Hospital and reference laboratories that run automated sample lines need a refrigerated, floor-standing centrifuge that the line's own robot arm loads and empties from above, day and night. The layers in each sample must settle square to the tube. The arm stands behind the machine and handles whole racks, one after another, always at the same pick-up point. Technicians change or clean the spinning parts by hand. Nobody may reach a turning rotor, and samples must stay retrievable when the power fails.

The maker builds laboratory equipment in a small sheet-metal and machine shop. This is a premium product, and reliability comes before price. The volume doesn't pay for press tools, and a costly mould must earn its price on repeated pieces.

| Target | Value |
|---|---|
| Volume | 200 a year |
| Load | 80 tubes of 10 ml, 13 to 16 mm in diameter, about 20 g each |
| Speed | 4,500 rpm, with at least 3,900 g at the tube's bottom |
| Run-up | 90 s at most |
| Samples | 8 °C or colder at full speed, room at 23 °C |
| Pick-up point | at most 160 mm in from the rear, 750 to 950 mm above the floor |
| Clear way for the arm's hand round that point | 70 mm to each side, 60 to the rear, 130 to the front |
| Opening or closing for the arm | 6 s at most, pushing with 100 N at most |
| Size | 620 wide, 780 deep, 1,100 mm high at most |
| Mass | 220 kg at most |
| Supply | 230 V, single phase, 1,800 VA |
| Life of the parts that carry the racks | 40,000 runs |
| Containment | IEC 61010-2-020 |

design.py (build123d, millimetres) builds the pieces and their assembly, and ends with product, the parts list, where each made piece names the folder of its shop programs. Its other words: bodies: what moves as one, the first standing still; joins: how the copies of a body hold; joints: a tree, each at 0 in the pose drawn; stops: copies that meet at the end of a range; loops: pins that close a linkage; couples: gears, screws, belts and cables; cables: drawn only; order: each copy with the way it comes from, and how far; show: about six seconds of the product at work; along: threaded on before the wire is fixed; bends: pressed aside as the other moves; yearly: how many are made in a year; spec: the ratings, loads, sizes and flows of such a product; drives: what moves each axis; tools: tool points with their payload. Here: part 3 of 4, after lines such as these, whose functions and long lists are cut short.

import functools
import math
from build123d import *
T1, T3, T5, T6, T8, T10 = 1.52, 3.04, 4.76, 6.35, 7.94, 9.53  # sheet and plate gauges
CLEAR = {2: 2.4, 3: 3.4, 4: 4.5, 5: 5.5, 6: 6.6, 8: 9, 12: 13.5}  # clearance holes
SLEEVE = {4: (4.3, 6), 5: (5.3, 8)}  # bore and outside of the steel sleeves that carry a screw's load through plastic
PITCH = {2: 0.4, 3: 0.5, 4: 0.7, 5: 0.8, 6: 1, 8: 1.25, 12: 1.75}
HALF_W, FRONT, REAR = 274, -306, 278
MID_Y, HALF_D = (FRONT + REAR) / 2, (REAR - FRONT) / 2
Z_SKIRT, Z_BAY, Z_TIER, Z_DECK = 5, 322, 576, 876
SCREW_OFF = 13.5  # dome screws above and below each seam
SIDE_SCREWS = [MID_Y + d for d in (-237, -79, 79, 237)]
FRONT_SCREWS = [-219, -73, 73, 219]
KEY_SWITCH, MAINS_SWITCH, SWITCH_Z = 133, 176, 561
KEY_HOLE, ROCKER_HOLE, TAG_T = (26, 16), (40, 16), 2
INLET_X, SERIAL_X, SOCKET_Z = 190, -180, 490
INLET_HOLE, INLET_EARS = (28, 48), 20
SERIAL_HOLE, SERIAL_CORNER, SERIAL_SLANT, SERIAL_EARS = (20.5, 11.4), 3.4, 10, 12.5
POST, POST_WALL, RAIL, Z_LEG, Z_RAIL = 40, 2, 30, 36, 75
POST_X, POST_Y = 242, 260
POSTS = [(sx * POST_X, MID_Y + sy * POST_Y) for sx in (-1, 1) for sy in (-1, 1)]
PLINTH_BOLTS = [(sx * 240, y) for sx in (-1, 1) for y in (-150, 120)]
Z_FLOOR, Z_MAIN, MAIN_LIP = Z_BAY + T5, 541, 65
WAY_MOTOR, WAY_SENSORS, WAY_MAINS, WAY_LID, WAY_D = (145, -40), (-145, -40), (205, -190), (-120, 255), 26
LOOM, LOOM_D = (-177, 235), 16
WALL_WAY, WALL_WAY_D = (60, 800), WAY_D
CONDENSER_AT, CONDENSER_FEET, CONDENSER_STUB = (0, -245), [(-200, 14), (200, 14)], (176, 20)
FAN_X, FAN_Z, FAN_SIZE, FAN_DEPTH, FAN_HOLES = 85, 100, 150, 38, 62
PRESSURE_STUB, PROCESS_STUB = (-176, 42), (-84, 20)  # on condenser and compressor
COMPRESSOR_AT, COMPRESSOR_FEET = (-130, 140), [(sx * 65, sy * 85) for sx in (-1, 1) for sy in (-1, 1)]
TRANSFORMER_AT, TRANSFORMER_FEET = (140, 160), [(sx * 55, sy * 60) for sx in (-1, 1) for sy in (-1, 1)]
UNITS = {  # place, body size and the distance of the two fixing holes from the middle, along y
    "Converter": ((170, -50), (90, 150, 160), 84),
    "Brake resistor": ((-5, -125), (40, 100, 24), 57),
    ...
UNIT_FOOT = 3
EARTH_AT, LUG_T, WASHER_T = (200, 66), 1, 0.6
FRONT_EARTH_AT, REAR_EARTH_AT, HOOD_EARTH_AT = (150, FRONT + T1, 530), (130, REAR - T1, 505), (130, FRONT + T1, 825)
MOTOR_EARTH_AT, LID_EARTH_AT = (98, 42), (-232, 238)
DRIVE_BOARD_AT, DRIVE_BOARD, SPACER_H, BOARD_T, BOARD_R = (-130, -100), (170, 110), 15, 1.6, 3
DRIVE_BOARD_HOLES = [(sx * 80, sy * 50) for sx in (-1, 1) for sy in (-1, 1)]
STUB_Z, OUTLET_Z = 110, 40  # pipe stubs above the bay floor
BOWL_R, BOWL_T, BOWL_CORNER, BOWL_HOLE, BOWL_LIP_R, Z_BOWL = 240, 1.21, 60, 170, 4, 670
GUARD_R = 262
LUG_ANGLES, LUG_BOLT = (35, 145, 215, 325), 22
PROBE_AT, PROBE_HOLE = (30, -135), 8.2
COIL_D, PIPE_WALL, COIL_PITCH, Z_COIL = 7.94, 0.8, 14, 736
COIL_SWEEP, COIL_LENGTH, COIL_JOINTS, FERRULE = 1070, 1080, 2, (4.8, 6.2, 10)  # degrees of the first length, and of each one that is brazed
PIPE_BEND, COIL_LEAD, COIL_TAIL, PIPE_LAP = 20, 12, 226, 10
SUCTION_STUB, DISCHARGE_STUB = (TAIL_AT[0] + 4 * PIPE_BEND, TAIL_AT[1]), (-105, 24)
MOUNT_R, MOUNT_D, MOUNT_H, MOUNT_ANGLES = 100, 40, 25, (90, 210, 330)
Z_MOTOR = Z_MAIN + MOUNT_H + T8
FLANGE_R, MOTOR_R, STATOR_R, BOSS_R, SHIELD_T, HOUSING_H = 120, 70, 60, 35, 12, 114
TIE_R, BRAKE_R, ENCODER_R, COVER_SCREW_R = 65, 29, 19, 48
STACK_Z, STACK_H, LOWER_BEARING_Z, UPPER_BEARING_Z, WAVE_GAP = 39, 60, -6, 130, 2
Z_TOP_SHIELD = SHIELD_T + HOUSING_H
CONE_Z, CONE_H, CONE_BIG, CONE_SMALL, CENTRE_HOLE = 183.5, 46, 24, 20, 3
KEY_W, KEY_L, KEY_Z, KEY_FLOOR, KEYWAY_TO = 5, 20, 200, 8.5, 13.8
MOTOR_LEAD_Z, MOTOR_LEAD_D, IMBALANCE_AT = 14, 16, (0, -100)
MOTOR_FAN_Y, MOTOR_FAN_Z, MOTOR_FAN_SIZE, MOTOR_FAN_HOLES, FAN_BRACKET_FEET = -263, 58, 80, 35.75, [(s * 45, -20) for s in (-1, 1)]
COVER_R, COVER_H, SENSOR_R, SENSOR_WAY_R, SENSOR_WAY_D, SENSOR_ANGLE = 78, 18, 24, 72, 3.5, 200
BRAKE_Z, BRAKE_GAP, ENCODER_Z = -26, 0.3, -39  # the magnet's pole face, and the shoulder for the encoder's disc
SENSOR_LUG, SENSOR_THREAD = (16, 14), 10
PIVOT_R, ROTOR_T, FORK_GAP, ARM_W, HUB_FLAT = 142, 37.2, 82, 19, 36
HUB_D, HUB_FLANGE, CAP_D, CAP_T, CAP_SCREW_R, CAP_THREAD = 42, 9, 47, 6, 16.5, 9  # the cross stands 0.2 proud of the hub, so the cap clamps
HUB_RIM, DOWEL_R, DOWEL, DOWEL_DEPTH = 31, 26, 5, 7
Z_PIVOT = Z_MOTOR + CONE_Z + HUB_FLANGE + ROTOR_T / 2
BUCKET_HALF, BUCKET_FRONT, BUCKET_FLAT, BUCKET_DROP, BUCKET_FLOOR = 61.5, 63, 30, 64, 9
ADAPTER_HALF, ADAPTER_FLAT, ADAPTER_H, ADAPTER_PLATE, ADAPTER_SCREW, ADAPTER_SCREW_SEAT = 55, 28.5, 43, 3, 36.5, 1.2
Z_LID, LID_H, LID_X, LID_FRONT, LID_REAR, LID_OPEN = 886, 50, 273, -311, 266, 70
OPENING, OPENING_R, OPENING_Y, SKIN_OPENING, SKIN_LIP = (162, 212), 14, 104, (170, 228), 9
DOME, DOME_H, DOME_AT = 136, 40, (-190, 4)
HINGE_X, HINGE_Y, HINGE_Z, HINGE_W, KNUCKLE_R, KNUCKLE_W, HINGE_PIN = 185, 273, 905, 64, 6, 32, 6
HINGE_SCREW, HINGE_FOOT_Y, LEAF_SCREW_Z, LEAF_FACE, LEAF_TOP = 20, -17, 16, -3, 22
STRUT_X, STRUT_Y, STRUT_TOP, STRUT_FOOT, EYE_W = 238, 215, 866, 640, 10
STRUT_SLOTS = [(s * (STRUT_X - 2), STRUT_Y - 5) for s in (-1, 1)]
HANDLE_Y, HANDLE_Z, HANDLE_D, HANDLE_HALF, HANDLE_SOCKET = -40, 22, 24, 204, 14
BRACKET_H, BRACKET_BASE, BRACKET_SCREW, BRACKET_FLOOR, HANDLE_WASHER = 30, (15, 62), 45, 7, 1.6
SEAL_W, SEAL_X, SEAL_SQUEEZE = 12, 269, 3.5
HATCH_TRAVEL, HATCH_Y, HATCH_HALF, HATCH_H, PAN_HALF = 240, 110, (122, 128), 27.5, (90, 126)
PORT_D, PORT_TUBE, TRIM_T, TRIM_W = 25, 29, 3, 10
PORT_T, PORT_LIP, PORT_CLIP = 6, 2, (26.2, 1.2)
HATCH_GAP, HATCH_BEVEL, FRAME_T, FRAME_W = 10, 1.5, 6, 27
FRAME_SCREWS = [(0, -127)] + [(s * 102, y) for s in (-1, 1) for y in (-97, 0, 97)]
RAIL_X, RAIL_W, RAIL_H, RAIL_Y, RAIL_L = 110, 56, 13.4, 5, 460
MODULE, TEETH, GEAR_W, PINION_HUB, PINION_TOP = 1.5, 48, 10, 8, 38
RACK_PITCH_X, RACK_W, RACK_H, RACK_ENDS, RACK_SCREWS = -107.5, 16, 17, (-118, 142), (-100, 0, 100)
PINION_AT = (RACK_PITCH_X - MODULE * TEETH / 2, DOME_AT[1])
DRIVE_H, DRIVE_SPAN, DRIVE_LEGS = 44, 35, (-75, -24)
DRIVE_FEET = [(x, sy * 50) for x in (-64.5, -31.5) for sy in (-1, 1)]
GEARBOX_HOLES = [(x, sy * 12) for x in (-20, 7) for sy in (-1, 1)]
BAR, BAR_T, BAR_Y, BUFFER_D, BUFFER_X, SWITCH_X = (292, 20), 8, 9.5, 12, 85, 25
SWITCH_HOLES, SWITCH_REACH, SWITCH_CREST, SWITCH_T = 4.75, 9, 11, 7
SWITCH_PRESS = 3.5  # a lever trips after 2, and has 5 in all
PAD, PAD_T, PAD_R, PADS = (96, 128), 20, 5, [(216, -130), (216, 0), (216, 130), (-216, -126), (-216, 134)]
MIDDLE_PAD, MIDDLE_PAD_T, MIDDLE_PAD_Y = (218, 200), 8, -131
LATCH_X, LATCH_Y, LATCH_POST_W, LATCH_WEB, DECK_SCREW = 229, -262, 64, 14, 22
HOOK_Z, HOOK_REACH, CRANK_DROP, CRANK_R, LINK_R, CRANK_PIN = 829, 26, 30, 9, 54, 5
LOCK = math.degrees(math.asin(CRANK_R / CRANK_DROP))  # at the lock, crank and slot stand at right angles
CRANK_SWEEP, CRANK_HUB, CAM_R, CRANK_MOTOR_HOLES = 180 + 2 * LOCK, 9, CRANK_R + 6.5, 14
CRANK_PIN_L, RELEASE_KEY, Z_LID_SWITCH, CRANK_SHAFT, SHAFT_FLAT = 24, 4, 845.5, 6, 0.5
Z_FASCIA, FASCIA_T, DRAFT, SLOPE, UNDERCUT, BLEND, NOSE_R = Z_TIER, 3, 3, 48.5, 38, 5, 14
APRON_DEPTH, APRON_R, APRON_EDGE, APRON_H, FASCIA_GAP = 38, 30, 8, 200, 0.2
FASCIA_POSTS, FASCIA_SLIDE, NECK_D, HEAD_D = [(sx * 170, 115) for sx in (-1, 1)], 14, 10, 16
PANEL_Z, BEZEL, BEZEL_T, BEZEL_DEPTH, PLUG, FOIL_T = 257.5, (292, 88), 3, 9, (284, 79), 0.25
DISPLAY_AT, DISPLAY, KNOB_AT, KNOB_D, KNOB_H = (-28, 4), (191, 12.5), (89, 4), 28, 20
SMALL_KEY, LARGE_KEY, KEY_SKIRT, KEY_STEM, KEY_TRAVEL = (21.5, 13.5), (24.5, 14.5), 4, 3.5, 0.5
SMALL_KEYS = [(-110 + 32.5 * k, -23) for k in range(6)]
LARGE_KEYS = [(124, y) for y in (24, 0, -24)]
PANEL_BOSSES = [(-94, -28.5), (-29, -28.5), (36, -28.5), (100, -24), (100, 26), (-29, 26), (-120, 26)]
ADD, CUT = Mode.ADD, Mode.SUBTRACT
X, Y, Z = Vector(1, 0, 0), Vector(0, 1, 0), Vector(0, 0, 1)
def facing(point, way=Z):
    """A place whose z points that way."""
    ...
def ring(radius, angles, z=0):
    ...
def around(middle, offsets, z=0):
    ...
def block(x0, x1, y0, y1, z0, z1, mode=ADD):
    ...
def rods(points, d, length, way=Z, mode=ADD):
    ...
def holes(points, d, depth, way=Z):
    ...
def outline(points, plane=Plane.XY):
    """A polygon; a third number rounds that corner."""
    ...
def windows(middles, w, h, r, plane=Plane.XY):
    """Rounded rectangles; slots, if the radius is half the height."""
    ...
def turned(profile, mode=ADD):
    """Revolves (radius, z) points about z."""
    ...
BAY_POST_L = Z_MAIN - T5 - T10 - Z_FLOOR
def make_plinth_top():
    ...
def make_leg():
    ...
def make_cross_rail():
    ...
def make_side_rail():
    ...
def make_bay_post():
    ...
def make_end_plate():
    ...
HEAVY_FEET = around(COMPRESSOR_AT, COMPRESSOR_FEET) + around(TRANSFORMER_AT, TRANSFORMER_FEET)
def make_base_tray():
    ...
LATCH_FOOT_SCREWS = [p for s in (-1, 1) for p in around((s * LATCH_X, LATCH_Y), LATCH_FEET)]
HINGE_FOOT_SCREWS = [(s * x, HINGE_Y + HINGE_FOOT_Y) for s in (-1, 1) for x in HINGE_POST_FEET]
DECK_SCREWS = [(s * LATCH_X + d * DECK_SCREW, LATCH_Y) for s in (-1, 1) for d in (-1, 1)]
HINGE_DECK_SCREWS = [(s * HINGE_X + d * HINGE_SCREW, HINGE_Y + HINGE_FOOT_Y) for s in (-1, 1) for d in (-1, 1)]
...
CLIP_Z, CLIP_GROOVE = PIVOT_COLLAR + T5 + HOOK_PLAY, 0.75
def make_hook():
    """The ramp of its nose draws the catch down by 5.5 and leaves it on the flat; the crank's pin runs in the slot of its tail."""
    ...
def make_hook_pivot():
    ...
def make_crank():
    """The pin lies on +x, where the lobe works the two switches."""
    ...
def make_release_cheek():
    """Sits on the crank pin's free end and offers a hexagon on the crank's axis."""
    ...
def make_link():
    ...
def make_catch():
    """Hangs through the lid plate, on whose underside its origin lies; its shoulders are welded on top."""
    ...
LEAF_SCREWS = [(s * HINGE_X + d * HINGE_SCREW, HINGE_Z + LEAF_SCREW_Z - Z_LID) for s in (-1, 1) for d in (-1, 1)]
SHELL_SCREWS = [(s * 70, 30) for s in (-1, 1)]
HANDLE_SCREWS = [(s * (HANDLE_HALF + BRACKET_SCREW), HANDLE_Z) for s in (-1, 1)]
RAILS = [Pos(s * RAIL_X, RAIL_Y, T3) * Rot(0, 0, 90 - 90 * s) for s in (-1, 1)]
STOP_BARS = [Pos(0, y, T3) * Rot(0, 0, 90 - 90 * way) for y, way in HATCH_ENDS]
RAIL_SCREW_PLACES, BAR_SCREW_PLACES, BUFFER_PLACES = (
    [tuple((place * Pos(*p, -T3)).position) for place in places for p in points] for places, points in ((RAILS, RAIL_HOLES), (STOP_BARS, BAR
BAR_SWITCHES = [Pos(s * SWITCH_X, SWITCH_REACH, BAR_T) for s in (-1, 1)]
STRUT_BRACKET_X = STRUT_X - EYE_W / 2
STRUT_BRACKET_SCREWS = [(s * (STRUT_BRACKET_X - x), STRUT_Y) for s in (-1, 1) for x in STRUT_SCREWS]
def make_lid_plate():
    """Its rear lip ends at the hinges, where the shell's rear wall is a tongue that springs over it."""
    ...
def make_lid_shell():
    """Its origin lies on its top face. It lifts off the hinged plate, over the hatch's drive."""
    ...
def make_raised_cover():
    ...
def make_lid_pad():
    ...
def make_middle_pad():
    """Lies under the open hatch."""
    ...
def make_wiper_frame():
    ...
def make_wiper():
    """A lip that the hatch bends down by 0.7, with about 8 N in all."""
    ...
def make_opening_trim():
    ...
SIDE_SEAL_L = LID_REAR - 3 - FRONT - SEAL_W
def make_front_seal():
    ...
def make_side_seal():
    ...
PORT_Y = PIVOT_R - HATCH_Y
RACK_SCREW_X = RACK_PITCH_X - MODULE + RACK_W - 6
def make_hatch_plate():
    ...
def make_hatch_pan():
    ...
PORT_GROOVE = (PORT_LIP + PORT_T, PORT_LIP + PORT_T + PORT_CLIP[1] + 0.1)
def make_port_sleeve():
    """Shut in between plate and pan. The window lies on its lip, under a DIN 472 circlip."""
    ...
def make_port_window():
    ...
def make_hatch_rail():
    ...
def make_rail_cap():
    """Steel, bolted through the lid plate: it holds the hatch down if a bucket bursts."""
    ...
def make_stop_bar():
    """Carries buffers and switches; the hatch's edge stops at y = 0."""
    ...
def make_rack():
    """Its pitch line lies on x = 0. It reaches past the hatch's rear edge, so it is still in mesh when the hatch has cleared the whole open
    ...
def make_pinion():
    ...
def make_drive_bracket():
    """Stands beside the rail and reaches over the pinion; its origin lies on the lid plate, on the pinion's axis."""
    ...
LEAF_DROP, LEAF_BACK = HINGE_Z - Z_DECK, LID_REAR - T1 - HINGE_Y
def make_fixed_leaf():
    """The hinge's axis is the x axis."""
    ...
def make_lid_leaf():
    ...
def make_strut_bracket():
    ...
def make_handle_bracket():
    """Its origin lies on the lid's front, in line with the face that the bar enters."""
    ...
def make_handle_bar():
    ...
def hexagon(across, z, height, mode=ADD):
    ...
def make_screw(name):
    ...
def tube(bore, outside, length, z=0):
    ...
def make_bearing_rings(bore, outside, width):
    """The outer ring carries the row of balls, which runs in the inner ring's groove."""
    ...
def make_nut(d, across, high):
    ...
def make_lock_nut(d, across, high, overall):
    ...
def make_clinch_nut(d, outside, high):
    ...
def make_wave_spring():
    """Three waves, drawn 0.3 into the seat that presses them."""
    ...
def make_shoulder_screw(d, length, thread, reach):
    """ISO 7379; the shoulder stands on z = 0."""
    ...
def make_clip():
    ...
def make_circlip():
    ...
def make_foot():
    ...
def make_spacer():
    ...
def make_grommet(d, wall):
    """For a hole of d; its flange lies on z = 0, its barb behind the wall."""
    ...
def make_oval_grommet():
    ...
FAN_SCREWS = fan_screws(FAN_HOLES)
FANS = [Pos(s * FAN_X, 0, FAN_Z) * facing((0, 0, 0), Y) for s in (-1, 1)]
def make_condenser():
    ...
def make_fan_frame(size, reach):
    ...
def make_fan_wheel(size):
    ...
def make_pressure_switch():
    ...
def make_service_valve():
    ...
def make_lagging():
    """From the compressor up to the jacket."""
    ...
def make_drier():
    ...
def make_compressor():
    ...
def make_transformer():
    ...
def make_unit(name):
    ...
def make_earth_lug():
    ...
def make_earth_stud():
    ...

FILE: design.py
def make_mains_inlet():
    """Sits behind its panel; z points outward."""
    w, h = INLET_HOLE
    with BuildPart() as part:
        extrude(windows([(0, 0)], w - 0.4, h - 0.4, 1.5), T1 + 1)
        block(-w / 2, w / 2, -h / 2, h / 2, -54, 0)
        block(-INLET_EARS - 4, INLET_EARS + 4, -5, 5, -5, 0)
        holes([(s * INLET_EARS, 0) for s in (-1, 1)], 3, 5, -Z)
        extrude(windows([(0, 0)], 22, 30, 1, Plane.XY.offset(T1 + 1)), -18, mode=CUT)
    return part.part


JACK_THREAD = {"d": 2.845, "pitch": 0.635}  # 4-40 UNC


def make_serial_socket():
    """DE-9 to IEC 60807-3; its flange lies behind the panel."""
    with BuildPart() as part:
        extrude(windows([(0, 0)], 30.8, 12.5, 1), -5)
        block(-9.5, 9.5, -5.4, 5.4, -14, 0)
        extrude(outline([(-7.1, -3.95, 2.5), (7.1, -3.95, 2.5), (8.5, 3.95, 2.5), (-8.5, 3.95, 2.5)]), 6.2)
        holes([(2.77 * k, 1.42, 6.2) for k in range(-2, 3)] + [(2.77 * (k + 0.5), -1.42, 6.2) for k in range(-2, 2)], 1.1, 5, -Z)
        holes([(s * SERIAL_EARS, 0) for s in (-1, 1)], JACK_THREAD["d"], 5, -Z)
    return part.part


def make_jack_post():
    with BuildPart() as part:
        hexagon(4.75, 0, 4.8)
        rods([(0, 0)], JACK_THREAD["d"], 6.5, -Z)
        holes([(0, 0, 4.8)], JACK_THREAD["d"], 4, -Z)
    return part.part


def snap_in(size):
    """A switch's case, with its bezel on z = 0 and two barbs behind the panel."""
    w, h = size
    block(-w / 2 - 2.5, w / 2 + 2.5, -h / 2 - 2, h / 2 + 2, 0, 2)
    extrude(windows([(0, 0)], w - 0.1, h - 0.1, 0.6), -24)
    block(-w / 2 - 0.4, w / 2 + 0.4, -3, 3, -T1 - 3, -T1 - 0.05)


def make_mains_switch():
    with BuildPart() as part:
        snap_in(ROCKER_HOLE)
        extrude(outline([(-14, 2), (14, 2), (14, 4), (0, 4), (-14, 8)], Plane.XZ), 6, both=True)
    return part.part


def make_key_switch():
    with BuildPart() as part:
        snap_in(KEY_HOLE)
        rods([(0, 0, 2)], 15, 2)
        block(-1.05, 1.05, -3.05, 3.05, -12, 4, CUT)
    return part.part


KEY_EYE, RING_R, LOOP_R, WIRE = (-5, 16), 12, 5, 1.4


def make_key():
    with BuildPart() as part:
        block(-1, 1, -3, 3, -12, 6)
        extrude(windows([(0, 13.5)], 18, 16, 5, Plane.YZ), 1, both=True)
        holes([(-1, *KEY_EYE)], 4.5, 2, X)
    return part.part


def make_ring(radius):
    with BuildPart() as part:
        Torus(radius, WIRE / 2)
    return part.part


def make_mount():
    with BuildPart() as part:
        turned([(0, 0), (MOUNT_D / 2, 0), (MOUNT_D / 2, 2), (MOUNT_D / 2 - 3, MOUNT_H / 2, 20), (MOUNT_D / 2, MOUNT_H - 2), (MOUNT_D / 2, MOUNT_H), (0, MOUNT_H)])
        holes([(0, 0)], 8, 10)
        holes([(0, 0, MOUNT_H)], 8, 10, -Z)
    return part.part


STATOR_BOND = 0.05  # a film of epoxy, which still holds when the warm housing grows away


def make_stator():
    with BuildPart() as part:
        turned([(35, 0), (37, 0), (37, -22, 6), (54, -22, 6), (54, 0), (STATOR_R - STATOR_BOND, 0), (STATOR_R - STATOR_BOND, STACK_H), (54, STACK_H), (54, STACK_H + 22, 6), (37, STACK_H + 22, 6), (37, STACK_H), (35, STACK_H)])
    return part.part


def make_cage():
    with BuildPart() as part:
        turned([(13.975, 0), (22, 0), (22, -8), (33, -8), (34.6, 0), (34.6, STACK_H), (33, STACK_H + 8), (22, STACK_H + 8), (22, STACK_H), (13.975, STACK_H)])
    return part.part


def make_brake_magnet():
    with BuildPart() as part:
        turned([(11, -22), (BOSS_R, -22), (BOSS_R, 0), (20, 0), (20, BRAKE_Z + 12), (11, BRAKE_Z + 12)])  # a press tube reaches the armature through its bore
        holes(ring(BRAKE_R, BRAKE_ANGLES), CLEAR[4], 22, -Z)
        holes(ring(ENCODER_R, (0, 180), -22), 3, 7)
    return part.part


def make_encoder_case():
    with BuildPart() as part:
        turned([(7.5, -20), (23, -20), (23, 0), (15, 0), (15, -18), (7.5, -18)])
        holes(ring(ENCODER_R, (0, 180)), CLEAR[3], 20, -Z)
    return part.part


def make_shaft_key():
    with BuildPart() as part:
        with BuildSketch(Plane.YZ):
            SlotOverall(KEY_L, KEY_W, rotation=90)
        extrude(amount=KEY_W)
    return part.part


def make_imbalance_sensor():
    with BuildPart() as part:
        block(-26, 26, -10, 10, 0, UNIT_FOOT)
        block(-14, 14, -10, 10, 0, 14)
        holes([(-20, 0), (20, 0)], CLEAR[4], UNIT_FOOT)
    return part.part


def make_rotor_sensor():
    with BuildPart() as part:
        rods([(0, 0)], 12, 19)
        rods([(0, 0)], 7.9, 5, -Z)
        with BuildSketch():
            SlotCenterPoint(Vector(*SENSOR_LUG) / 2, SENSOR_LUG, 8)
        extrude(amount=UNIT_FOOT)
        holes([SENSOR_LUG], CLEAR[3], UNIT_FOOT)
    return part.part


def make_probe():
    with BuildPart() as part:
        rods([(0, 0)], 13, 11)
        rods([(0, 0)], 8, 12, -Z)
        rods([(0, 0, 7)], 7, 38, X)
    return part.part


LEVER_T, LEVER_Z = 0.2, (1.5, 5)


def lever_root(mode):
    block(-9, -9 + LEVER_T, -5, 3, *LEVER_Z, mode)


def make_microswitch():
    with BuildPart() as part:
        block(-10, 10, -5, 5, 0, SWITCH_T)
        lever_root(CUT)
        holes([(-SWITCH_HOLES, 0), (SWITCH_HOLES, 0)], CLEAR[2], SWITCH_T)
    return part.part


def make_switch_lever(beyond):
    """A leaf whose crest stands so far beyond the face that presses it."""
    crest, t = -SWITCH_REACH - beyond, LEVER_T
    line = [(-9, -5), (-8, -5), (SWITCH_CREST - 0.5, crest + t), (SWITCH_CREST + 0.5, crest + t), (SWITCH_CREST + 3.5, crest + 2.5)]
    with BuildPart() as part:
        extrude(outline(line + [(x, y - t) for x, y in line[::-1]], Plane.XY.offset(LEVER_Z[0])), LEVER_Z[1] - LEVER_Z[0], dir=Z)
        lever_root(ADD)
    return part.part


def make_buffer():
    with BuildPart() as part:
        rods([(0, 0)], BUFFER_D, 10)
        holes([(0, 0)], 4, 6)
    return part.part


def make_latch_motor():
    with BuildPart() as part:
        rods([(0, 0)], 36, 40, -Z)
        rods([(0, 0, -40)], 33, 38, -Z)
        rods([(0, 0)], 12, 3)
        holes([(0, 0, 3)], CRANK_SHAFT + 0.1, 13, -Z)
        holes([(0, s * CRANK_MOTOR_HOLES) for s in (-1, 1)], 3, 6, -Z)
    return part.part


def make_output_shaft(d, z0, z1, flat_from):
    """With a flat on -x for the set screw."""
    with BuildPart() as part:
        rods([(0, 0, z0)], d, z1 - z0)
        block(-d, SHAFT_FLAT - d / 2, -d, d, flat_from, z1, CUT)
    return part.part


def make_hatch_motor():
    with BuildPart() as part:
        extrude(windows([(-12, 0)], 50, 34, 4), 30)
        rods([(-37, 0, 17)], 32, 58, -X)
        holes([(0, 0)], 8.1, 14)
        holes(GEARBOX_HOLES, 3, 7)
    return part.part


def strut_length(angle):
    y, z, a = STRUT_Y - HINGE_Y, STRUT_TOP - HINGE_Z, math.radians(angle)
    return math.hypot(HINGE_Y + y * math.cos(a) + z * math.sin(a) - STRUT_Y, HINGE_Z - y * math.sin(a) + z * math.cos(a) - STRUT_FOOT)


STRUT_STROKE, STRUT_END = strut_length(LID_OPEN) - strut_length(0), 122


def strut_eye(way):
    rods([(0.1 - EYE_W / 2, 0, 0)], 16, EYE_W - 0.2, X)
    rods([(0, 0)], 8, 16, way)
    holes([(-EYE_W / 2, 0, 0)], 8.05, EYE_W, X)


def make_gas_spring_tube():
    with BuildPart() as part:
        strut_eye(-Z)
        turned([(0, -15), (9, -15), (9, -STRUT_END - 8), (4.05, -STRUT_END - 8), (4.05, -STRUT_END), (7.5, -STRUT_END), (7.5, -19), (0, -19)])
    return part.part


def make_gas_spring_rod():
    piston = strut_length(0) - STRUT_END + STRUT_STROKE
    with BuildPart() as part:
        strut_eye(Z)
        turned([(0, 10), (4, 10), (4, piston), (7.45, piston), (7.45, piston + 8), (0, piston + 8)])
    return part.part


def make_key_contact():
    with BuildPart() as part:
        block(-3, 3, -3, 3, 0, 3.5)
        holes([(0, 0, 1.5)], KEY_STEM + 0.1, 2)
    return part.part


def make_display():
    with BuildPart() as part:
        block(-98, 98, -9, 9, 0, BEZEL_DEPTH - 0.2)
        extrude(windows([(0, 0)], DISPLAY[0] - 0.4, DISPLAY[1] - 0.4, 1.5), BEZEL_DEPTH + 2)
    return part.part


def make_dial_case():
    with BuildPart() as part:
        block(-6, 6, -6, 6, 0, 6)
        rods([(0, 0)], 7.4, 11)
        holes([(0, 0, 2)], 6.1, 9)
    return part.part


def make_dial_shaft():
    with BuildPart() as part:
        rods([(0, 0, 2)], 6, BEZEL_DEPTH + BEZEL_T + 10)
        block(DIAL_FLAT, 3, -3, 3, BEZEL_DEPTH + BEZEL_T - 0.5, 30, CUT)
    return part.part


# ==== Places
def on_floor(xy):
    return Pos(*xy, Z_FLOOR)


def down(points, z):
    """Screws that go in from above, their heads on z."""
    return [Pos(p[0], p[1], z) for p in points]


def up(points, z):
    return [facing((p[0], p[1], z), -Z) for p in points]


HALF_TURN = Pos(0, MID_Y, 0) * Rot(0, 0, 180) * Pos(0, -MID_Y, 0)
MOTOR = Pos(0, 0, Z_MOTOR)
SPINDLE = MOTOR * Rot(0, 0, 45)
Z_COVER = Z_MOTOR + Z_TOP_SHIELD + SHIELD_T
BUCKETS = [Rot(0, 0, a) * Pos(0, PIVOT_R, Z_PIVOT) for a in SQUARE]
Z_ADAPTER = BUCKET_FLOOR - BUCKET_DROP
LID = Pos(0, 0, Z_LID)
Z_INSIDE = Z_LID + T3
HATCH = Pos(0, HATCH_Y, Z_INSIDE + HATCH_GAP)
PINION = Pos(*PINION_AT, Z_INSIDE)
HINGES = [Pos(s * HINGE_X, HINGE_Y, HINGE_Z) for s in (-1, 1)]
HOOKS = [Pos(s * LATCH_X, LATCH_Y, HOOK_Z) for s in (-1, 1)]
CRANK_AXIS = Pos(LATCH_X, LATCH_Y + LATCH_WEB, HOOK_Z - CRANK_DROP)
CRANK = CRANK_AXIS * Rot(0, -LOCK, 0) * facing((0, -0.5, 0), -Y)
LATCH_MOTOR = CRANK_AXIS * facing((0, T3, 0), -Y)
LINK_PINS = [h * Pos(TAIL * LINK_R) * facing((0, -T5 / 2, 0), -Y) for h in HOOKS]
FASCIA = Pos(0, FRONT - FASCIA_GAP, Z_FASCIA)
FASCIA_FEET = [facing((x, FRONT, Z_FASCIA + z), -Y) for x, z in FASCIA_POSTS]
BEZEL_AT = FASCIA * PANEL
PANEL_PARTS = BEZEL_AT * Pos(0, 0, -BEZEL_DEPTH)
DIAL_AT = Pos(*KNOB_AT) * Rot(0, 0, -90)
KEY_AT = facing((KEY_SWITCH, FRONT, SWITCH_Z), -Y)
RING_AT = Vector(KEY_SWITCH, FRONT - KEY_EYE[1], SWITCH_Z + KEY_EYE[0] - 1.5 - RING_R)
LOOP_AT = RING_AT - Z * (RING_R + LOOP_R - WIRE - 0.05)
CONDENSER = on_floor(CONDENSER_AT)
MOTOR_FAN = Pos(0, MOTOR_FAN_Y, Z_MAIN + MOTOR_FAN_Z) * facing((0, 0, 0), Y)
SUCTION = Pos(*SUCTION_STUB, Z_SUCTION)
EARTH_STUDS = [facing(FRONT_EARTH_AT, Y), facing(REAR_EARTH_AT, -Y), facing(HOOD_EARTH_AT, Y), Pos(*LID_EARTH_AT, Z_INSIDE) * Rot(0, 0, 180)]
EARTH_LUGS = [p * Rot(0, 0, 90) for p in (on_floor(EARTH_AT), *[stud * Pos(0, 0, 1) for stud in EARTH_STUDS], MOTOR * Pos(*MOTOR_EARTH_AT) * Rot(0, 0, 90))]
SWITCHES = [  # hatch shut, hatch open, locked, unlocked, lid down, and the hatch's interlock
    *[LID * bar * BAR_SWITCHES[0] for bar in STOP_BARS], *[CRANK_AXIS * p for p in LATCH_SWITCHES], Pos(-LATCH_X, LATCH_Y, Z_MAIN) * LID_SWITCH, LID * STOP_BARS[0] * BAR_SWITCHES[1]]
STRUT_EYES = [facing((s * (STRUT_X + way * EYE_W / 2), STRUT_Y, z), -way * s * X) for z, way in ((STRUT_TOP, -1), (STRUT_FOOT, 1)) for s in (-1, 1)]
HANDLE_SEATS = [LID * facing((x, LID_FRONT - BRACKET_FLOOR, z), -Y) for x, z in HANDLE_SCREWS]
SIDE_ROWS = (Z_BAY - SCREW_OFF, Z_BAY + SCREW_OFF, Z_TIER - SCREW_OFF, Z_TIER + SCREW_OFF)

# Every screw of the rotor, the motor, the latch and the gas springs goes in with threadlocker.
SCREWS = {  # name: standard size, places
    "Left panel screw": ("ISO7380 M5x8", [facing((-HALF_W, y, z), -X) for z in SIDE_ROWS for y in SIDE_SCREWS]),
    "Right panel screw": ("ISO7380 M5x8", [facing((HALF_W, y, z), X) for z in SIDE_ROWS for y in SIDE_SCREWS]),
    "Front panel screw": ("ISO7380 M5x8", [facing((x, FRONT, z), -Y) for z in SIDE_ROWS[:2] for x in FRONT_SCREWS]),
    "Rear panel screw": ("ISO7380 M5x8", [facing((x, REAR, z), Y) for x, z in [(x, SIDE_ROWS[0]) for x in FRONT_SCREWS] + LOWER_REAR_SCREWS + UPPER_REAR_SCREWS]),
    "Socket screw": ("ISO7045 M3x6", [facing((x, REAR, z), Y) for x, z in SOCKET_SCREWS]),
    "Plinth bolt": ("ISO4762 M8x20", down(PLINTH_BOLTS, Z_FLOOR)),
    "Compressor bolt": ("ISO4762 M6x30", down(around(COMPRESSOR_AT, COMPRESSOR_FEET), Z_FLOOR + 19)),
    "Transformer bolt": ("ISO4762 M6x12", down(around(TRANSFORMER_AT, TRANSFORMER_FEET), Z_FLOOR + UNIT_FOOT)),
    "Condenser screw": ("ISO4762 M5x8", down(around(CONDENSER_AT, CONDENSER_FEET), Z_FLOOR + UNIT_FOOT)),
    "Fan screw": ("ISO4762 M4x45", [CONDENSER * f * Pos(*p, FAN_DEPTH) for f in FANS for p in FAN_SCREWS]),
    "Unit screw": ("ISO4762 M4x8", down([(x, y + s * reach) for (x, y), _, reach in UNITS.values() for s in (-1, 1)], Z_FLOOR + UNIT_FOOT)),
    "Earth screw": ("ISO4762 M5x8", [EARTH_LUGS[k] * Pos(0, 0, LUG_T + WASHER_T) for k in (0, -1)]),
    "Motor fan screw": ("ISO4762 M4x45", [MOTOR_FAN * Pos(*p, FAN_DEPTH) for p in fan_screws(MOTOR_FAN_HOLES)]),
    "Fan bracket screw": ("ISO4762 M5x8", down(FAN_BRACKET_SCREWS, Z_MAIN + T3)),
    "Drive board screw": ("ISO7045 M3x6", down(around(DRIVE_BOARD_AT, DRIVE_BOARD_HOLES), Z_FLOOR + SPACER_H + BOARD_T)),
    "Post bolt": ("ISO4762 M12x20", down(POSTS, Z_MAIN)),
    "Lower mount bolt": ("ISO4762 M8x12", up(ring(MOUNT_R, MOUNT_ANGLES), Z_MAIN - T5)),
    "Upper mount bolt": ("ISO4762 M8x16", down(ring(MOUNT_R, MOUNT_ANGLES), Z_MOTOR)),
    "Guard bolt": ("ISO4762 M8x20", down(GUARD_BOLTS, Z_MAIN + T5)),
    "Post foot screw": ("ISO4762 M5x8", down(LATCH_FOOT_SCREWS + HINGE_FOOT_SCREWS, Z_MAIN + T3)),
    "Lower tie screw": ("ISO4762 M5x30", up(ring(TIE_R, CROSS), Z_MOTOR - T8)),
    "Upper tie screw": ("ISO7380 M5x16", down(ring(TIE_R, CROSS), Z_COVER - 4)),
    "Brake screw": ("ISO4762 M4x30", up(ring(BRAKE_R, BRAKE_ANGLES), Z_MOTOR - 34)),
    "Encoder screw": ("ISO4762 M3x25", up(ring(ENCODER_R, (0, 180)), Z_MOTOR - 54)),
    "Sensor screw": ("ISO4762 M4x10", down(around(IMBALANCE_AT, [(-20, 0), (20, 0)]), Z_MOTOR + UNIT_FOOT)),
    "Motor cover screw": ("ISO7380 M4x30", down(ring(COVER_SCREW_R, SQUARE), Z_COVER + COVER_H)),
    "Rotor sensor screw": ("ISO7045 M3x10", [Pos(0, 0, Z_COVER) * SENSOR_SEAT * Pos(*SENSOR_LUG, UNIT_FOOT)]),
    "Hub cap screw": ("ISO10642 M4x12", down(ring(CAP_SCREW_R, SQUARE), Z_MOTOR + CAP_Z + CAP_T)),
    "Adapter screw": ("TAPPING 2.9x13", [b * Pos(*p, Z_ADAPTER + ADAPTER_H + ADAPTER_PLATE - ADAPTER_SCREW_SEAT) for b in BUCKETS for p in ADAPTER_SCREWS]),
    "Latch motor screw": ("ISO10642 M3x8", [LATCH_MOTOR * Pos(0, s * CRANK_MOTOR_HOLES, T3) for s in (-1, 1)]),
    "Crank set screw": ("ISO4026 M3x6", [CRANK * facing((-8.5, 0, T8 / 2), -X)]),
    "Switch screw": ("ISO4762 M2x10", [s * p for s in SWITCHES[2:5] for p in SWITCH_SCREWS]),
    "Hatch switch screw": ("ISO4762 M2x12", [SWITCHES[k] * p for k in (0, 5, 1) for p in SWITCH_SCREWS]),
    "Fascia screw": ("ISO7380 M5x8", [FASCIA * seat * facing((0, 0, 0), -Z) for seat in FASCIA_SEATS]),
    "Knob set screw": ("ISO4026 M3x10", [BEZEL_AT * DIAL_AT * facing((DIAL_FLAT + 10, 0, BEZEL_T + KNOB_SCREW_Z), X)]),
    "Panel board screw": ("ISO7045 M3x8", [PANEL_PARTS * p for p in up(PANEL_BOSSES, -BOARD_T)]),
    "Deck screw": ("ISO7380 M5x8", down(DECK_SCREWS, Z_DECK)),
    "Hinge foot screw": ("ISO10642 M6x16", down(HINGE_DECK_SCREWS, Z_DECK + 6)),

    "Hinge leaf screw": ("ISO7380 M5x12", [LID * facing((x, HINGE_Y + LEAF_FACE, z), Y) for x, z in LEAF_SCREWS]),
    "Shell screw": ("ISO7380 M5x8", [LID * facing((x, LID_REAR, z), Y) for x, z in SHELL_SCREWS]),
    "Handle screw": ("ISO4762 M6x20", [seat * Pos(0, 0, HANDLE_WASHER) for seat in HANDLE_SEATS]),
    "Rail screw": ("ISO7380 M6x30", up(RAIL_SCREW_PLACES, Z_LID)),
    "Stop bar screw": ("ISO7380 M6x20", up(BAR_SCREW_PLACES, Z_LID)),
    "Wiper frame screw": ("ISO10642 M3x8", up(around((0, OPENING_Y), FRAME_SCREWS), Z_LID)),
    "Buffer screw": ("ISO7380 M4x16", up(BUFFER_PLACES, Z_LID)),
    "Drive bracket screw": ("ISO7380 M3x8", up(around(PINION_AT, DRIVE_FEET), Z_LID)),
    "Rack screw": ("ISO10642 M4x16", [HATCH * p for p in up([(RACK_SCREW_X, y) for y in RACK_SCREWS], 0)]),
    "Gearbox screw": ("ISO7045 M3x8", [PINION * p for p in up(GEARBOX_HOLES, DRIVE_H - T3)]),
    "Pinion set screw": ("ISO4026 M4x8", [PINION * facing((-11.5, 0, PINION_TOP - PINION_HUB / 2), -X)]),
    "Strut bracket screw": ("ISO7380 M5x10", up(STRUT_BRACKET_SCREWS, Z_LID - T5)),
}
SHORT_GRIPS = [f"{name} screw" for name in ("Left panel", "Right panel", "Front panel", "Rear panel", "Socket", "Condenser", "Unit", "Fan bracket", "Post foot", "Sensor", "Fascia", "Deck", "Shell", "Rack")] + [
    "Post bolt", "Lower mount bolt", "Upper mount bolt"]  # they clamp under one diameter, so they are bought with a dry polyamide patch to DIN 267-28, which harms no plastic
screw = functools.cache(make_screw)


def behind(name, grip, which=slice(None)):
    """Places for the nuts of those screws."""
    return [place * facing((0, 0, -grip), -Z) for place in SCREWS[name][1][which]]


CLINCH_NUTS = {  # name: thread, places
    "Base nut": (6, up(HEAVY_FEET, Z_BAY)),
    "Deck nut": (5, behind("Deck screw", T1 + T3)),
    "Rear panel nut": (5, behind("Rear panel screw", T1 + T3, slice(-6, None))),
    "Hinge foot nut": (6, behind("Hinge foot screw", 6 + T1 + T3)),
    "Fascia nut": (5, behind("Fascia screw", FASCIA_T + T1)),
    "Lid nut": (5, behind("Hinge leaf screw", LEAF_FACE - LEAF_BACK + T3) + behind("Shell screw", T1 + T3) + behind("Strut bracket screw", T5 + T3)),
    "Handle nut": (6, behind("Handle screw", HANDLE_WASHER + BRACKET_FLOOR + T1 + T3)),
}


def clinch_nuts(name):
    d, places = CLINCH_NUTS[name]
    return copies(make_clinch_nut(d, *{5: (8.7, 2), 6: (11, 4)}[d]), places)


def screws(name):
    size, places = SCREWS[name]
    return [place * screw(size) for place in places]


def copies(piece, places):
    return [place * piece for place in places]


if __name__ == "__main__":
    bearing_rings = {"6204": make_bearing_rings(20, 47, 14), "6205": make_bearing_rings(25, 52, 15)}
    assembly = Compound(children=[
        Pos(0, 0, Z_BAY) * make_plinth_top(),  # Plinth top-1
        *copies(make_leg(), down(POSTS, Z_LEG)),  # Leg
        *copies(make_cross_rail(), [facing((POST / 2 - POST_X, MID_Y + s * POST_Y, Z_RAIL), X) for s in (-1, 1)]),  # Cross rail
        *copies(make_side_rail(), [facing((s * POST_X, MID_Y - POST_Y + POST / 2, Z_RAIL), Y) for s in (-1, 1)]),  # Side rail
        *copies(make_end_plate(), down(POSTS, Z_LEG - T10) + down(POSTS, Z_FLOOR + BAY_POST_L)),  # End plate
        *copies(make_foot(), down(POSTS, 0)),  # Levelling foot
        *copies(make_nut(12, 18, 6), down(POSTS, Z_LEG - T10 - 6)),  # Foot nut
        Pos(0, 0, Z_BAY) * make_base_tray(),  # Base tray-1
        *copies(make_bay_post(), down(POSTS, Z_FLOOR)),  # Bay post
        Pos(0, 0, Z_MAIN - T5) * make_main_tray(),  # Main tray-1
        *copies(make_grommet(WAY_D, T5), down(CABLE_WAYS, Z_MAIN)),  # Tray grommet
        facing((WALL_WAY[0], FRONT, WALL_WAY[1]), -Y) * make_grommet(WALL_WAY_D, T1),  # Wall grommet-1
        Pos(*LOOM, Z_DECK) * make_grommet(LOOM_D, T1),  # Deck grommet-1
        *copies(make_oval_grommet(), down(STRUT_SLOTS, Z_DECK)),  # Strut grommet
        Pos(*LOOM, Z_INSIDE) * make_grommet(LOOM_D, T3),  # Lid grommet-1
        MOTOR * facing((MOTOR_R, 0, SHIELD_T + MOTOR_LEAD_Z), X) * make_grommet(MOTOR_LEAD_D, 12.5),  # Motor grommet-1
        *copies(make_latch_post(), [Pos(s * LATCH_X, LATCH_Y, Z_MAIN) for s in (-1, 1)]),  # Latch post
        Pos(0, REAR - T1, Z_MAIN) * make_left_hinge_post(),  # Left hinge post-1
        Pos(0, REAR - T1, Z_MAIN) * make_right_hinge_post(),  # Right hinge post-1
        *copies(make_plinth_side(), [turn * Pos(-HALF_W, MID_Y, Z_BAY) for turn in (Pos(), HALF_TURN)]),  # Plinth side
        *copies(make_plinth_front(), [turn * Pos(0, FRONT, Z_BAY) for turn in (Pos(), HALF_TURN)]),  # Plinth front
        *copies(make_bay_side(), [Pos(s * HALF_W, MID_Y, Z_BAY + BAY_H / 2) * Rot(0, 90 + 90 * s, 0) for s in (-1, 1)]),  # Bay side
        Pos(0, FRONT, Z_BAY) * make_grille(),  # Grille-1
        Pos(0, REAR, Z_BAY) * make_lower_rear_panel(),  # Lower rear panel-1
        Pos(0, REAR, Z_TIER) * make_upper_rear_panel(),  # Upper rear panel-1
        Pos(0, 0, Z_DECK) * make_hood(),  # Hood-1
        Pos(0, FRONT, Z_TIER) * make_front_wall(),  # Front wall-1
        FASCIA * make_fascia(),  # Fascia-1
        *copies(make_fascia_post(), FASCIA_FEET),  # Fascia post
        *copies(tube(*SLEEVE[5], FASCIA_T), [FASCIA * seat for seat in FASCIA_SEATS]),  # Fascia sleeve
        BEZEL_AT * make_bezel(),  # Bezel-1
        BEZEL_AT * Pos(0, 0, BEZEL_T - BEZEL_RIM) * make_foil(),  # Foil-1
        *copies(make_small_key(), [BEZEL_AT * Pos(*p) for p in SMALL_KEYS]),  # White key
        *copies(make_large_key(), [BEZEL_AT * Pos(*p) for p in LARGE_KEYS[:2]]),  # Green key
        BEZEL_AT * Pos(*LARGE_KEYS[2]) * make_large_key(),  # Stop key-1
        BEZEL_AT * DIAL_AT * Pos(0, 0, BEZEL_T) * make_knob(),  # Knob-1
        BEZEL_AT * DIAL_AT * facing((KNOB_NUT_X, 0, BEZEL_T + KNOB_SCREW_Z), -X) * Rot(0, 0, 90) * make_nut(3, 5.5, 2.4),  # Knob nut-1
        PANEL_PARTS * Pos(0, 0, -BOARD_T) * make_panel_board(),  # Panel board-1
        *copies(make_key_contact(), [PANEL_PARTS * Pos(*p) for p in SMALL_KEYS + LARGE_KEYS]),  # Key contact
        *copies(tube(0, KEY_STEM, BEZEL_DEPTH - KEY_SKIRT + 1.5 - KEY_TRAVEL, 1.5 + KEY_TRAVEL), [PANEL_PARTS * Pos(*p) for p in SMALL_KEYS + LARGE_KEYS]),  # Key stem
        PANEL_PARTS * Pos(*DISPLAY_AT) * make_display(),  # Display-1
        PANEL_PARTS * Pos(*KNOB_AT) * make_dial_case(),  # Dial encoder-1
        PANEL_PARTS * DIAL_AT * make_dial_shaft(),  # Dial shaft-1
        facing((MAINS_SWITCH, FRONT, SWITCH_Z), -Y) * make_mains_switch(),  # Mains switch-1
        KEY_AT * make_key_switch(),  # Key switch-1
        KEY_AT * make_key(),  # Key-1
        facing(RING_AT, Y) * make_ring(RING_R),  # Key ring-1
        facing(LOOP_AT, X) * make_ring(LOOP_R),  # Tag loop-1
        Pos(LOOP_AT - Z * (LOOP_R + 1.1)) * make_key_tag(),  # Key tag-1
        facing((INLET_X, REAR - T1, SOCKET_Z), Y) * make_mains_inlet(),  # Mains inlet-1
        facing((SERIAL_X, REAR - T1, SOCKET_Z), Y) * make_serial_socket(),  # Serial socket-1
        *copies(make_jack_post(), [facing((x, REAR, z), Y) for x, z in JACK_POSTS]),  # Jack post
        CONDENSER * make_condenser(),  # Condenser-1
        *copies(make_fan_frame(FAN_SIZE, FAN_HOLES), [CONDENSER * f for f in FANS]),  # Fan frame
        *copies(make_fan_wheel(FAN_SIZE), [CONDENSER * f for f in FANS]),  # Fan wheel
        CONDENSER * Pos(*CONDENSER_STUB, OUTLET_Z) * make_drier(),  # Drier-1
        CONDENSER * Pos(*PRESSURE_STUB, STUB_Z) * make_pressure_switch(),  # Pressure switch-1
        on_floor(COMPRESSOR_AT) * make_compressor(),  # Compressor-1
        on_floor(COMPRESSOR_AT) * Pos(*PROCESS_STUB, STUB_Z) * make_service_valve(),  # Service valve-1
        SUCTION * make_suction_line(),  # Suction line-1
        SUCTION * make_lagging(),  # Lagging-1
        Location(Plane((*DISCHARGE_STUB, Z_FLOOR + STUB_Z - PIPE_LAP), x_dir=DISCHARGE_RUN, z_dir=Z)) * make_discharge_line(),  # Discharge line-1
        on_floor(TRANSFORMER_AT) * make_transformer(),  # Transformer-1
        on_floor(UNITS["Converter"][0]) * make_unit("Converter"),  # Converter-1
        on_floor(UNITS["Brake resistor"][0]) * make_unit("Brake resistor"),  # Brake resistor-1
        on_floor(UNITS["Power supply"][0]) * make_unit("Power supply"),  # Power supply-1
        on_floor(UNITS["Contactor"][0]) * make_unit("Contactor"),  # Contactor-1
        on_floor(UNITS["Cooling relay"][0]) * make_unit("Cooling relay"),  # Cooling relay-1
        on_floor(UNITS["Terminal block"][0]) * make_unit("Terminal block"),  # Terminal block-1
        *copies(make_earth_lug(), EARTH_LUGS),  # Earth lug
        *copies(tube(5.3, 10, WASHER_T, LUG_T), EARTH_LUGS),  # Toothed washer
        *copies(make_earth_stud(), EARTH_STUDS),  # Earth stud
        *copies(make_nut(5, 8, 4.7), [p * Pos(0, 0, LUG_T + WASHER_T) for p in EARTH_LUGS[1:-1]]),  # Earth nut
        *copies(make_spacer(), down(around(DRIVE_BOARD_AT, DRIVE_BOARD_HOLES), Z_FLOOR)),  # Board spacer
        Pos(*DRIVE_BOARD_AT, Z_FLOOR + SPACER_H) * make_drive_board(),  # Drive board-1
        Pos(0, 0, Z_MAIN) * make_guard_ring(),  # Guard ring-1
        *copies(make_guard_lug(), [Rot(0, 0, a) * Pos(GUARD_R, 0, Z_MAIN) for a in LUG_ANGLES]),  # Guard lug
        Pos(0, MOTOR_FAN_Y, Z_MAIN) * make_fan_bracket(),  # Fan bracket-1
        MOTOR_FAN * make_fan_frame(MOTOR_FAN_SIZE, MOTOR_FAN_HOLES),  # Motor fan frame-1
        MOTOR_FAN * make_fan_wheel(MOTOR_FAN_SIZE),  # Motor fan wheel-1
        Pos(0, 0, Z_BOWL) * make_bowl(),  # Bowl-1
        Pos(0, 0, Z_COIL) * make_coil(),  # Coil-1
        *copies(make_coil_length(), COIL_LENGTHS[:-1]),  # Coil length
        *copies(tube(*FERRULE, -FERRULE[2] / 2), [place * COIL_START for place in COIL_LENGTHS[:-1]]),  # Ferrule
        Pos(0, 0, Z_BOWL - BOWL_T) * make_jacket(),  # Jacket-1
        Pos(*PROBE_AT, Z_BOWL) * make_probe(),  # Temperature probe-1
        facing((*PROBE_AT, Z_BOWL - BOWL_T), -Z) * make_nut(8, 13, 4),  # Probe nut-1
        Pos(0, 0, Z_DECK) * make_rim_gasket(),  # Rim gasket-1
        Pos(0, 0, Z_BOWL) * make_bellows(),  # Bellows-1
        Pos(0, 0, Z_BOWL + 26) * tube(2 * COVER_R + 3.2, 2 * COVER_R + 4.8, 7),  # Bellows clamp-1
        *copies(make_mount(), down(ring(MOUNT_R, MOUNT_ANGLES), Z_MAIN)),  # Rubber mount
        MOTOR * Pos(0, 0, -T8) * make_motor_flange(),  # Motor flange-1
        MOTOR * make_lower_shield(),  # Lower shield-1
        MOTOR * Pos(0, 0, SHIELD_T) * make_motor_housing(),  # Motor housing-1
        MOTOR * Pos(0, 0, Z_TOP_SHIELD) * make_upper_shield(),  # Upper shield-1
        MOTOR * Pos(0, 0, STACK_Z) * make_stator(),  # Stator-1
        SPINDLE * Pos(0, 0, STACK_Z) * make_cage(),  # Cage rotor-1
        SPINDLE * make_motor_shaft(),  # Motor shaft-1
        MOTOR * Pos(0, 0, LOWER_BEARING_Z) * bearing_rings["6204"][0],  # Lower bearing inner ring-1
        MOTOR * Pos(0, 0, LOWER_BEARING_Z) * bearing_rings["6204"][1],  # Lower bearing outer ring-1
        MOTOR * Pos(0, 0, UPPER_BEARING_Z) * bearing_rings["6205"][0],  # Upper bearing inner ring-1
        MOTOR * Pos(0, 0, UPPER_BEARING_Z) * bearing_rings["6205"][1],  # Upper bearing outer ring-1
        MOTOR * Pos(0, 0, UPPER_BEARING_Z + 15) * make_wave_spring(),  # Wave spring-1
        MOTOR * Pos(0, 0, -12) * make_brake_magnet(),  # Brake magnet-1
        MOTOR * Pos(0, 0, BRAKE_Z + BRAKE_GAP) * tube(14.96, 39, 12),  # Brake armature-1
        MOTOR * Pos(0, 0, -34) * make_encoder_case(),  # Encoder case-1
        MOTOR * Pos(0, 0, ENCODER_Z - 10) * tube(9.97, 29, 10),  # Encoder disc-1
        MOTOR * Pos(*IMBALANCE_AT) * make_imbalance_sensor(),  # Imbalance sensor-1
        Pos(0, 0, Z_COVER) * make_motor_cover(),  # Motor cover-1
        *copies(tube(*SLEEVE[4], COVER_H), down(ring(COVER_SCREW_R, SQUARE), Z_COVER)),  # Motor cover sleeve
        Pos(0, 0, Z_COVER) * SENSOR_SEAT * make_rotor_sensor(),  # Rotor sensor-1
        SPINDLE * Pos(KEY_FLOOR, 0, KEY_Z) * make_shaft_key(),  # Shaft key-1
        SPINDLE * Pos(0, 0, CONE_Z) * make_rotor_hub(),  # Rotor hub-1
        SPINDLE * Pos(DOWEL_R, 0, CONE_Z + HUB_FLANGE - 8) * tube(0, DOWEL, 14),  # Hub dowel-1
        SPINDLE * Pos(0, 0, CONE_Z - 5) * tube(36, 54, 5),  # Magnet ring-1
        SPINDLE * Pos(0, 0, NUT_Z) * make_clamp_nut(),  # Clamp nut-1
        SPINDLE * Pos(0, 0, CAP_Z) * make_hub_cap(),  # Hub cap-1
        Pos(0, 0, Z_PIVOT) * make_rotor_cross(),  # Rotor cross-1
        *copies(make_pivot_pin(), [Pos(0, 0, Z_PIVOT) * p for p in PIN_SEATS]),  # Pivot pin
        *copies(make_bucket(), BUCKETS),  # Bucket
        *copies(make_adapter_body(), [b * Pos(0, 0, Z_ADAPTER) for b in BUCKETS]),  # Adapter body
        *copies(make_adapter_plate(), [b * Pos(0, 0, Z_ADAPTER + ADAPTER_H) for b in BUCKETS]),  # Adapter plate
        *copies(make_grip_post(), [b * Pos(0, 0, Z_ADAPTER + ADAPTER_H + ADAPTER_PLATE) for b in BUCKETS]),  # Grip post
        *copies(make_hook_pivot(), [h * facing((0, LATCH_WEB, 0), -Y) for h in HOOKS]),  # Hook pivot
        *copies(make_lock_nut(6, 10, 5.2, 7), [h * facing((0, LATCH_WEB + T3, 0), Y) for h in HOOKS]),  # Pivot nut
        *copies(make_hook(), HOOKS),  # Hook
        *copies(make_clip(), [h * facing((0, LATCH_WEB - CLIP_Z, 0), -Y) for h in HOOKS]),  # Hook clip
        CRANK * make_crank(),  # Crank-1
        CRANK * Pos(CRANK_R, 0, 0) * tube(0, CRANK_PIN, CRANK_PIN_L),  # Crank pin-1
        CRANK * Pos(0, 0, CRANK_PIN_L - T6) * make_release_cheek(),  # Release cheek-1
        LATCH_MOTOR * make_latch_motor(),  # Latch motor-1
        CRANK * make_output_shaft(CRANK_SHAFT, -13.5, T8, 0),  # Latch motor shaft-1
        LINK_PINS[0] * Pos(LATCH_X, 0, 0.5) * make_link(),  # Link-1
        *copies(make_shoulder_screw(5, 4, 4, 4.5), LINK_PINS),  # Link screw
        *copies(make_microswitch(), SWITCHES),  # Microswitch
        *copies(make_switch_lever(0.55), [SWITCHES[k] for k in (0, 2, 4, 5)]),  # Switch lever
        *copies(make_switch_lever(SWITCH_PRESS), [SWITCHES[k] for k in (1, 3)]),  # Free switch lever
        *copies(make_fixed_leaf(), HINGES),  # Fixed leaf
        *copies(make_lid_leaf(), HINGES),  # Lid leaf
        *copies(tube(0, HINGE_PIN, 60), [h * facing((-30, 0, 0), X) for h in HINGES]),  # Hinge pin
        *copies(make_gas_spring_tube(), [Pos(s * STRUT_X, STRUT_Y, STRUT_TOP) for s in (-1, 1)]),  # Gas spring tube
        *copies(make_gas_spring_rod(), [Pos(s * STRUT_X, STRUT_Y, STRUT_FOOT) for s in (-1, 1)]),  # Gas spring rod
        *copies(make_shoulder_screw(8, EYE_W, 6, 11), STRUT_EYES),  # Strut screw
        *copies(make_nut(6, 10, 5.2), [eye * facing((0, 0, -T3), -Z) for eye in STRUT_EYES[2:]]),  # Strut nut
        *copies(make_strut_bracket(), [Pos(s * STRUT_BRACKET_X, STRUT_Y, Z_LID) * Rot(0, 0, 90 - 90 * s) for s in (-1, 1)]),  # Strut bracket
        LID * make_lid_plate(),  # Lid plate-1

        LID * Pos(0, 0, LID_H) * make_lid_shell(),  # Lid shell-1
        LID * Pos(*DOME_AT, LID_H + DOME_H) * make_raised_cover(),  # Raised cover-1
        *copies(make_lid_pad(), down(PADS, Z_INSIDE)),  # Lid pad
        Pos(0, MIDDLE_PAD_Y, Z_INSIDE) * make_middle_pad(),  # Middle pad-1
        Pos(0, OPENING_Y, Z_INSIDE) * make_wiper_frame(),  # Wiper frame-1
        Pos(0, OPENING_Y, Z_INSIDE + FRAME_T) * make_wiper(),  # Wiper-1
        Pos(0, OPENING_Y, Z_LID - TRIM_T) * make_opening_trim(),  # Opening trim-1
        Location(Plane((0, FRONT + SEAL_W, Z_DECK), x_dir=-Y, z_dir=-X)) * make_front_seal(),  # Front seal-1
        *copies(make_side_seal(), [Location(Plane((s * (SEAL_X - SEAL_W), FRONT + SEAL_W + SIDE_SEAL_L / 2, Z_DECK), x_dir=s * X, z_dir=-s * Y)) for s in (-1, 1)]),  # Side seal
        *copies(make_catch(), [Pos(s * LATCH_X, LATCH_Y, Z_LID) for s in (-1, 1)]),  # Catch
        *copies(make_handle_bracket(), [LID * Pos(s * HANDLE_HALF, LID_FRONT, HANDLE_Z) * Rot(0, 90 - 90 * s, 0) for s in (-1, 1)]),  # Handle bracket
        LID * Pos(0, LID_FRONT + HANDLE_Y, HANDLE_Z) * make_handle_bar(),  # Handle bar-1
        *copies(tube(6.4, 18, HANDLE_WASHER), HANDLE_SEATS),  # Handle washer
        *copies(make_hatch_rail(), [LID * rail for rail in RAILS]),  # Hatch rail
        *copies(make_rail_cap(), [LID * rail * Pos(0, 0, RAIL_H) for rail in RAILS]),  # Rail cap
        *copies(make_stop_bar(), [LID * bar for bar in STOP_BARS]),  # Stop bar
        *copies(make_buffer(), down(BUFFER_PLACES, Z_INSIDE + BAR_T)),  # Buffer
        HATCH * make_hatch_plate(),  # Hatch plate-1
        HATCH * Pos(0, 0, HATCH_H) * make_hatch_pan(),  # Hatch pan-1
        HATCH * Pos(0, PORT_Y, 0) * make_port_sleeve(),  # Port sleeve-1
        HATCH * Pos(0, PORT_Y, PORT_LIP) * make_port_window(),  # Port window-1
        HATCH * Pos(0, PORT_Y, PORT_GROOVE[0]) * make_circlip(),  # Port circlip-1
        HATCH * Pos(RACK_PITCH_X, 0, T3) * make_rack(),  # Rack-1
        PINION * make_drive_bracket(),  # Drive bracket-1
        PINION * Pos(0, 0, DRIVE_H) * make_hatch_motor(),  # Hatch motor-1
        PINION * Pos(0, 0, DRIVE_H) * Rot(180, 0, 0) * make_output_shaft(8, -14, DRIVE_H - PINION_TOP + PINION_HUB + GEAR_W, 6),  # Hatch motor shaft-1
        PINION * Pos(0, 0, PINION_TOP) * Rot(180, 0, 0) * make_pinion(),  # Pinion-1
        *copies(make_lock_nut(8, 13, 6.8, 9.2), behind("Plinth bolt", 2 * T5)),  # Plinth nut
        *copies(make_lock_nut(8, 13, 6.8, 9.2), behind("Guard bolt", 2 * T5)),  # Guard nut
        *copies(make_lock_nut(6, 10, 5.2, 7), behind("Rail screw", T3 + RAIL_H + T5) + behind("Stop bar screw", T3 + BAR_T)),  # Rail nut
        *clinch_nuts("Base nut"),  # Base nut
        *clinch_nuts("Deck nut"),  # Deck nut
        *clinch_nuts("Rear panel nut"),  # Rear panel nut
        *clinch_nuts("Hinge foot nut"),  # Hinge foot nut
        *clinch_nuts("Fascia nut"),  # Fascia nut
        *clinch_nuts("Lid nut"),  # Lid nut
        *clinch_nuts("Handle nut"),  # Handle nut
        *screws("Left panel screw"),  # Left panel screw
        *screws("Right panel screw"),  # Right panel screw
        *screws("Front panel screw"),  # Front panel screw
        *screws("Rear panel screw"),  # Rear panel screw
        *screws("Socket screw"),  # Socket screw
        *screws("Plinth bolt"),  # Plinth bolt
        *screws("Compressor bolt"),  # Compressor bolt
        *screws("Transformer bolt"),  # Transformer bolt
        *screws("Condenser screw"),  # Condenser screw
        *screws("Fan screw"),  # Fan screw
        *screws("Unit screw"),  # Unit screw
        *screws("Earth screw"),  # Earth screw
        *screws("Motor fan screw"),  # Motor fan screw
        *screws("Fan bracket screw"),  # Fan bracket screw
        *screws("Drive board screw"),  # Drive board screw
        *screws("Post bolt"),  # Post bolt
        *screws("Lower mount bolt"),  # Lower mount bolt
        *screws("Upper mount bolt"),  # Upper mount bolt
        *screws("Guard bolt"),  # Guard bolt
        *screws("Post foot screw"),  # Post foot screw
        *screws("Lower tie screw"),  # Lower tie screw
        *screws("Upper tie screw"),  # Upper tie screw
        *screws("Brake screw"),  # Brake screw
        *screws("Encoder screw"),  # Encoder screw
        *screws("Sensor screw"),  # Sensor screw
        *screws("Motor cover screw"),  # Motor cover screw
        *screws("Rotor sensor screw"),  # Rotor sensor screw
        *screws("Hub cap screw"),  # Hub cap screw
        *screws("Adapter screw"),  # Adapter screw
        *screws("Latch motor screw"),  # Latch motor screw
        *screws("Crank set screw"),  # Crank set screw
        *screws("Switch screw"),  # Switch screw
        *screws("Hatch switch screw"),  # Hatch switch screw
        *screws("Fascia screw"),  # Fascia screw
        *screws("Knob set screw"),  # Knob set screw
        *screws("Panel board screw"),  # Panel board screw
        *screws("Deck screw"),  # Deck screw
        *screws("Hinge foot screw"),  # Hinge foot screw
        *screws("Hinge leaf screw"),  # Hinge leaf screw
        *screws("Shell screw"),  # Shell screw
        *screws("Handle screw"),  # Handle screw
        *screws("Rail screw"),  # Rail screw
        *screws("Stop bar screw"),  # Stop bar screw
        *screws("Wiper frame screw"),  # Wiper frame screw
        *screws("Buffer screw"),  # Buffer screw
        *screws("Drive bracket screw"),  # Drive bracket screw
        *screws("Rack screw"),  # Rack screw
        *screws("Gearbox screw"),  # Gearbox screw
        *screws("Pinion set screw"),  # Pinion set screw
        *screws("Strut bracket screw"),  # Strut bracket screw
    ])


# ==== The product
def n(name, *numbers):
    """Copies by name: the given numbers, or all of a screw's or clinch nut's."""
    return [f"{name}-{k}" for k in numbers or range(1, len({**SCREWS, **CLINCH_NUTS}[name][1]) + 1)]


def made(name, material, finish, folder=None, **more):
    return {name: {"folder": folder or name.lower().replace(" ", "_"), "material": material, "finish": finish, **more}}


def bought(name, what, finish=None, grams=None, **more):
    return {name: {"bought": what, **({"finish": finish} if finish else {}), **({"grams": grams} if grams else {}), **more}}


def thread(d, start, end, male=False):
    return {"male": male, "d": d, "pitch": PITCH[d], "from": list(start), "to": list(end)}


def tapped(d, points, depth, way=Z):
    return [thread(d, Vector(p), Vector(p) + way * depth) for p in points]


def put(names, way=Z, travel=900, **more):
    return {"put": [names] if isinstance(names, str) else names, "from": list(way), "travel": travel, **more}


def group(name, *steps):
    return {"group": name, "steps": list(steps)}


def first(*names):
    return {"put": list(names)}


def joined(how, one, *others):
    return [[name, one, how] for names in others for name in ([names] if isinstance(names, str) else names)]


def hinge(name, on, moves, at, axis, **more):
    return {"name": name, "type": "hinge", "on": on, "moves": moves, "at": list(at), "axis": list(axis), **more}


WHITE, FRAME, BLACK, BRIGHT, ZINC = "#ececea paint", "light grey paint", "#1c1c1e plastic", "stainless steel", "zinc steel"
DC01, S235, INOX, ALLOY, ALU, POM, EPDM = "steel DC01", "mild steel S235", "stainless steel 304", "alloy steel 42CrMo4", "aluminium 6061-T6", "acetal (POM)", "rubber EPDM"
FOR_STAINLESS = {"finish": "hardened stainless steel", "material": "stainless steel 420"}  # the lid plate's clinch nuts; carbon steel would flatten on its 304
MOTOR_SET = "frameless three-phase induction motor 230 V 1.1 kW, 120 x 60, with thermal switch"
BRAKE = "electromagnetic holding brake 24 V 8 W, 4 N m, free without current"
ENCODER = "incremental kit encoder 5 V, 4096 steps, with push-on hub"
LATCH_DRIVE = "planetary gear motor 36 mm, 24 V 10 W, 15 rpm, 3 N m"
HATCH_DRIVE = "worm gear motor 24 V 10 W, 12 rpm"
GAS_SPRING = "gas spring 8/18, stroke 80, 480 N, with eyes, end damping and friction hold"
FAN = "axial fan with external-rotor motor, 150 x 38, 230 V 28 W, with finger guard"
SMALL_FAN = "axial fan with external-rotor motor, 80 x 38, 24 V 7 W, with finger guard"
LIMIT_SWITCH = "microswitch V4 with leaf lever, 24 V 3 A"
KEY_CONTACT = "tactile switch 6 x 6, travel 0.5, with return spring"
DIAL = "rotary encoder EC11 with detents"
KEY_LOCK = "key switch 24 V, snap-in, with key"
FOUR, TWO = (1, 2, 3, 4), (1, 2)
PANEL_OUT = Plane(BEZEL_AT).z_dir
KEYS_ON_PANEL = list(enumerate(zip([*n("White key", *range(1, 7)), *n("Green key", *TWO), "Stop key-1"], SMALL_KEYS + LARGE_KEYS), 1))
SIDES = ((1, "left", -1), (2, "right", 1))
TRAY_GROMMETS = n("Tray grommet", *range(1, len(CABLE_WAYS) + 1))
LID_PADS = [*n("Lid pad", *range(1, len(PADS) + 1)), "Middle pad-1"]
RAIL_NUTS = n("Rail nut", *range(1, len(RAIL_SCREW_PLACES + BAR_SCREW_PLACES) + 1))
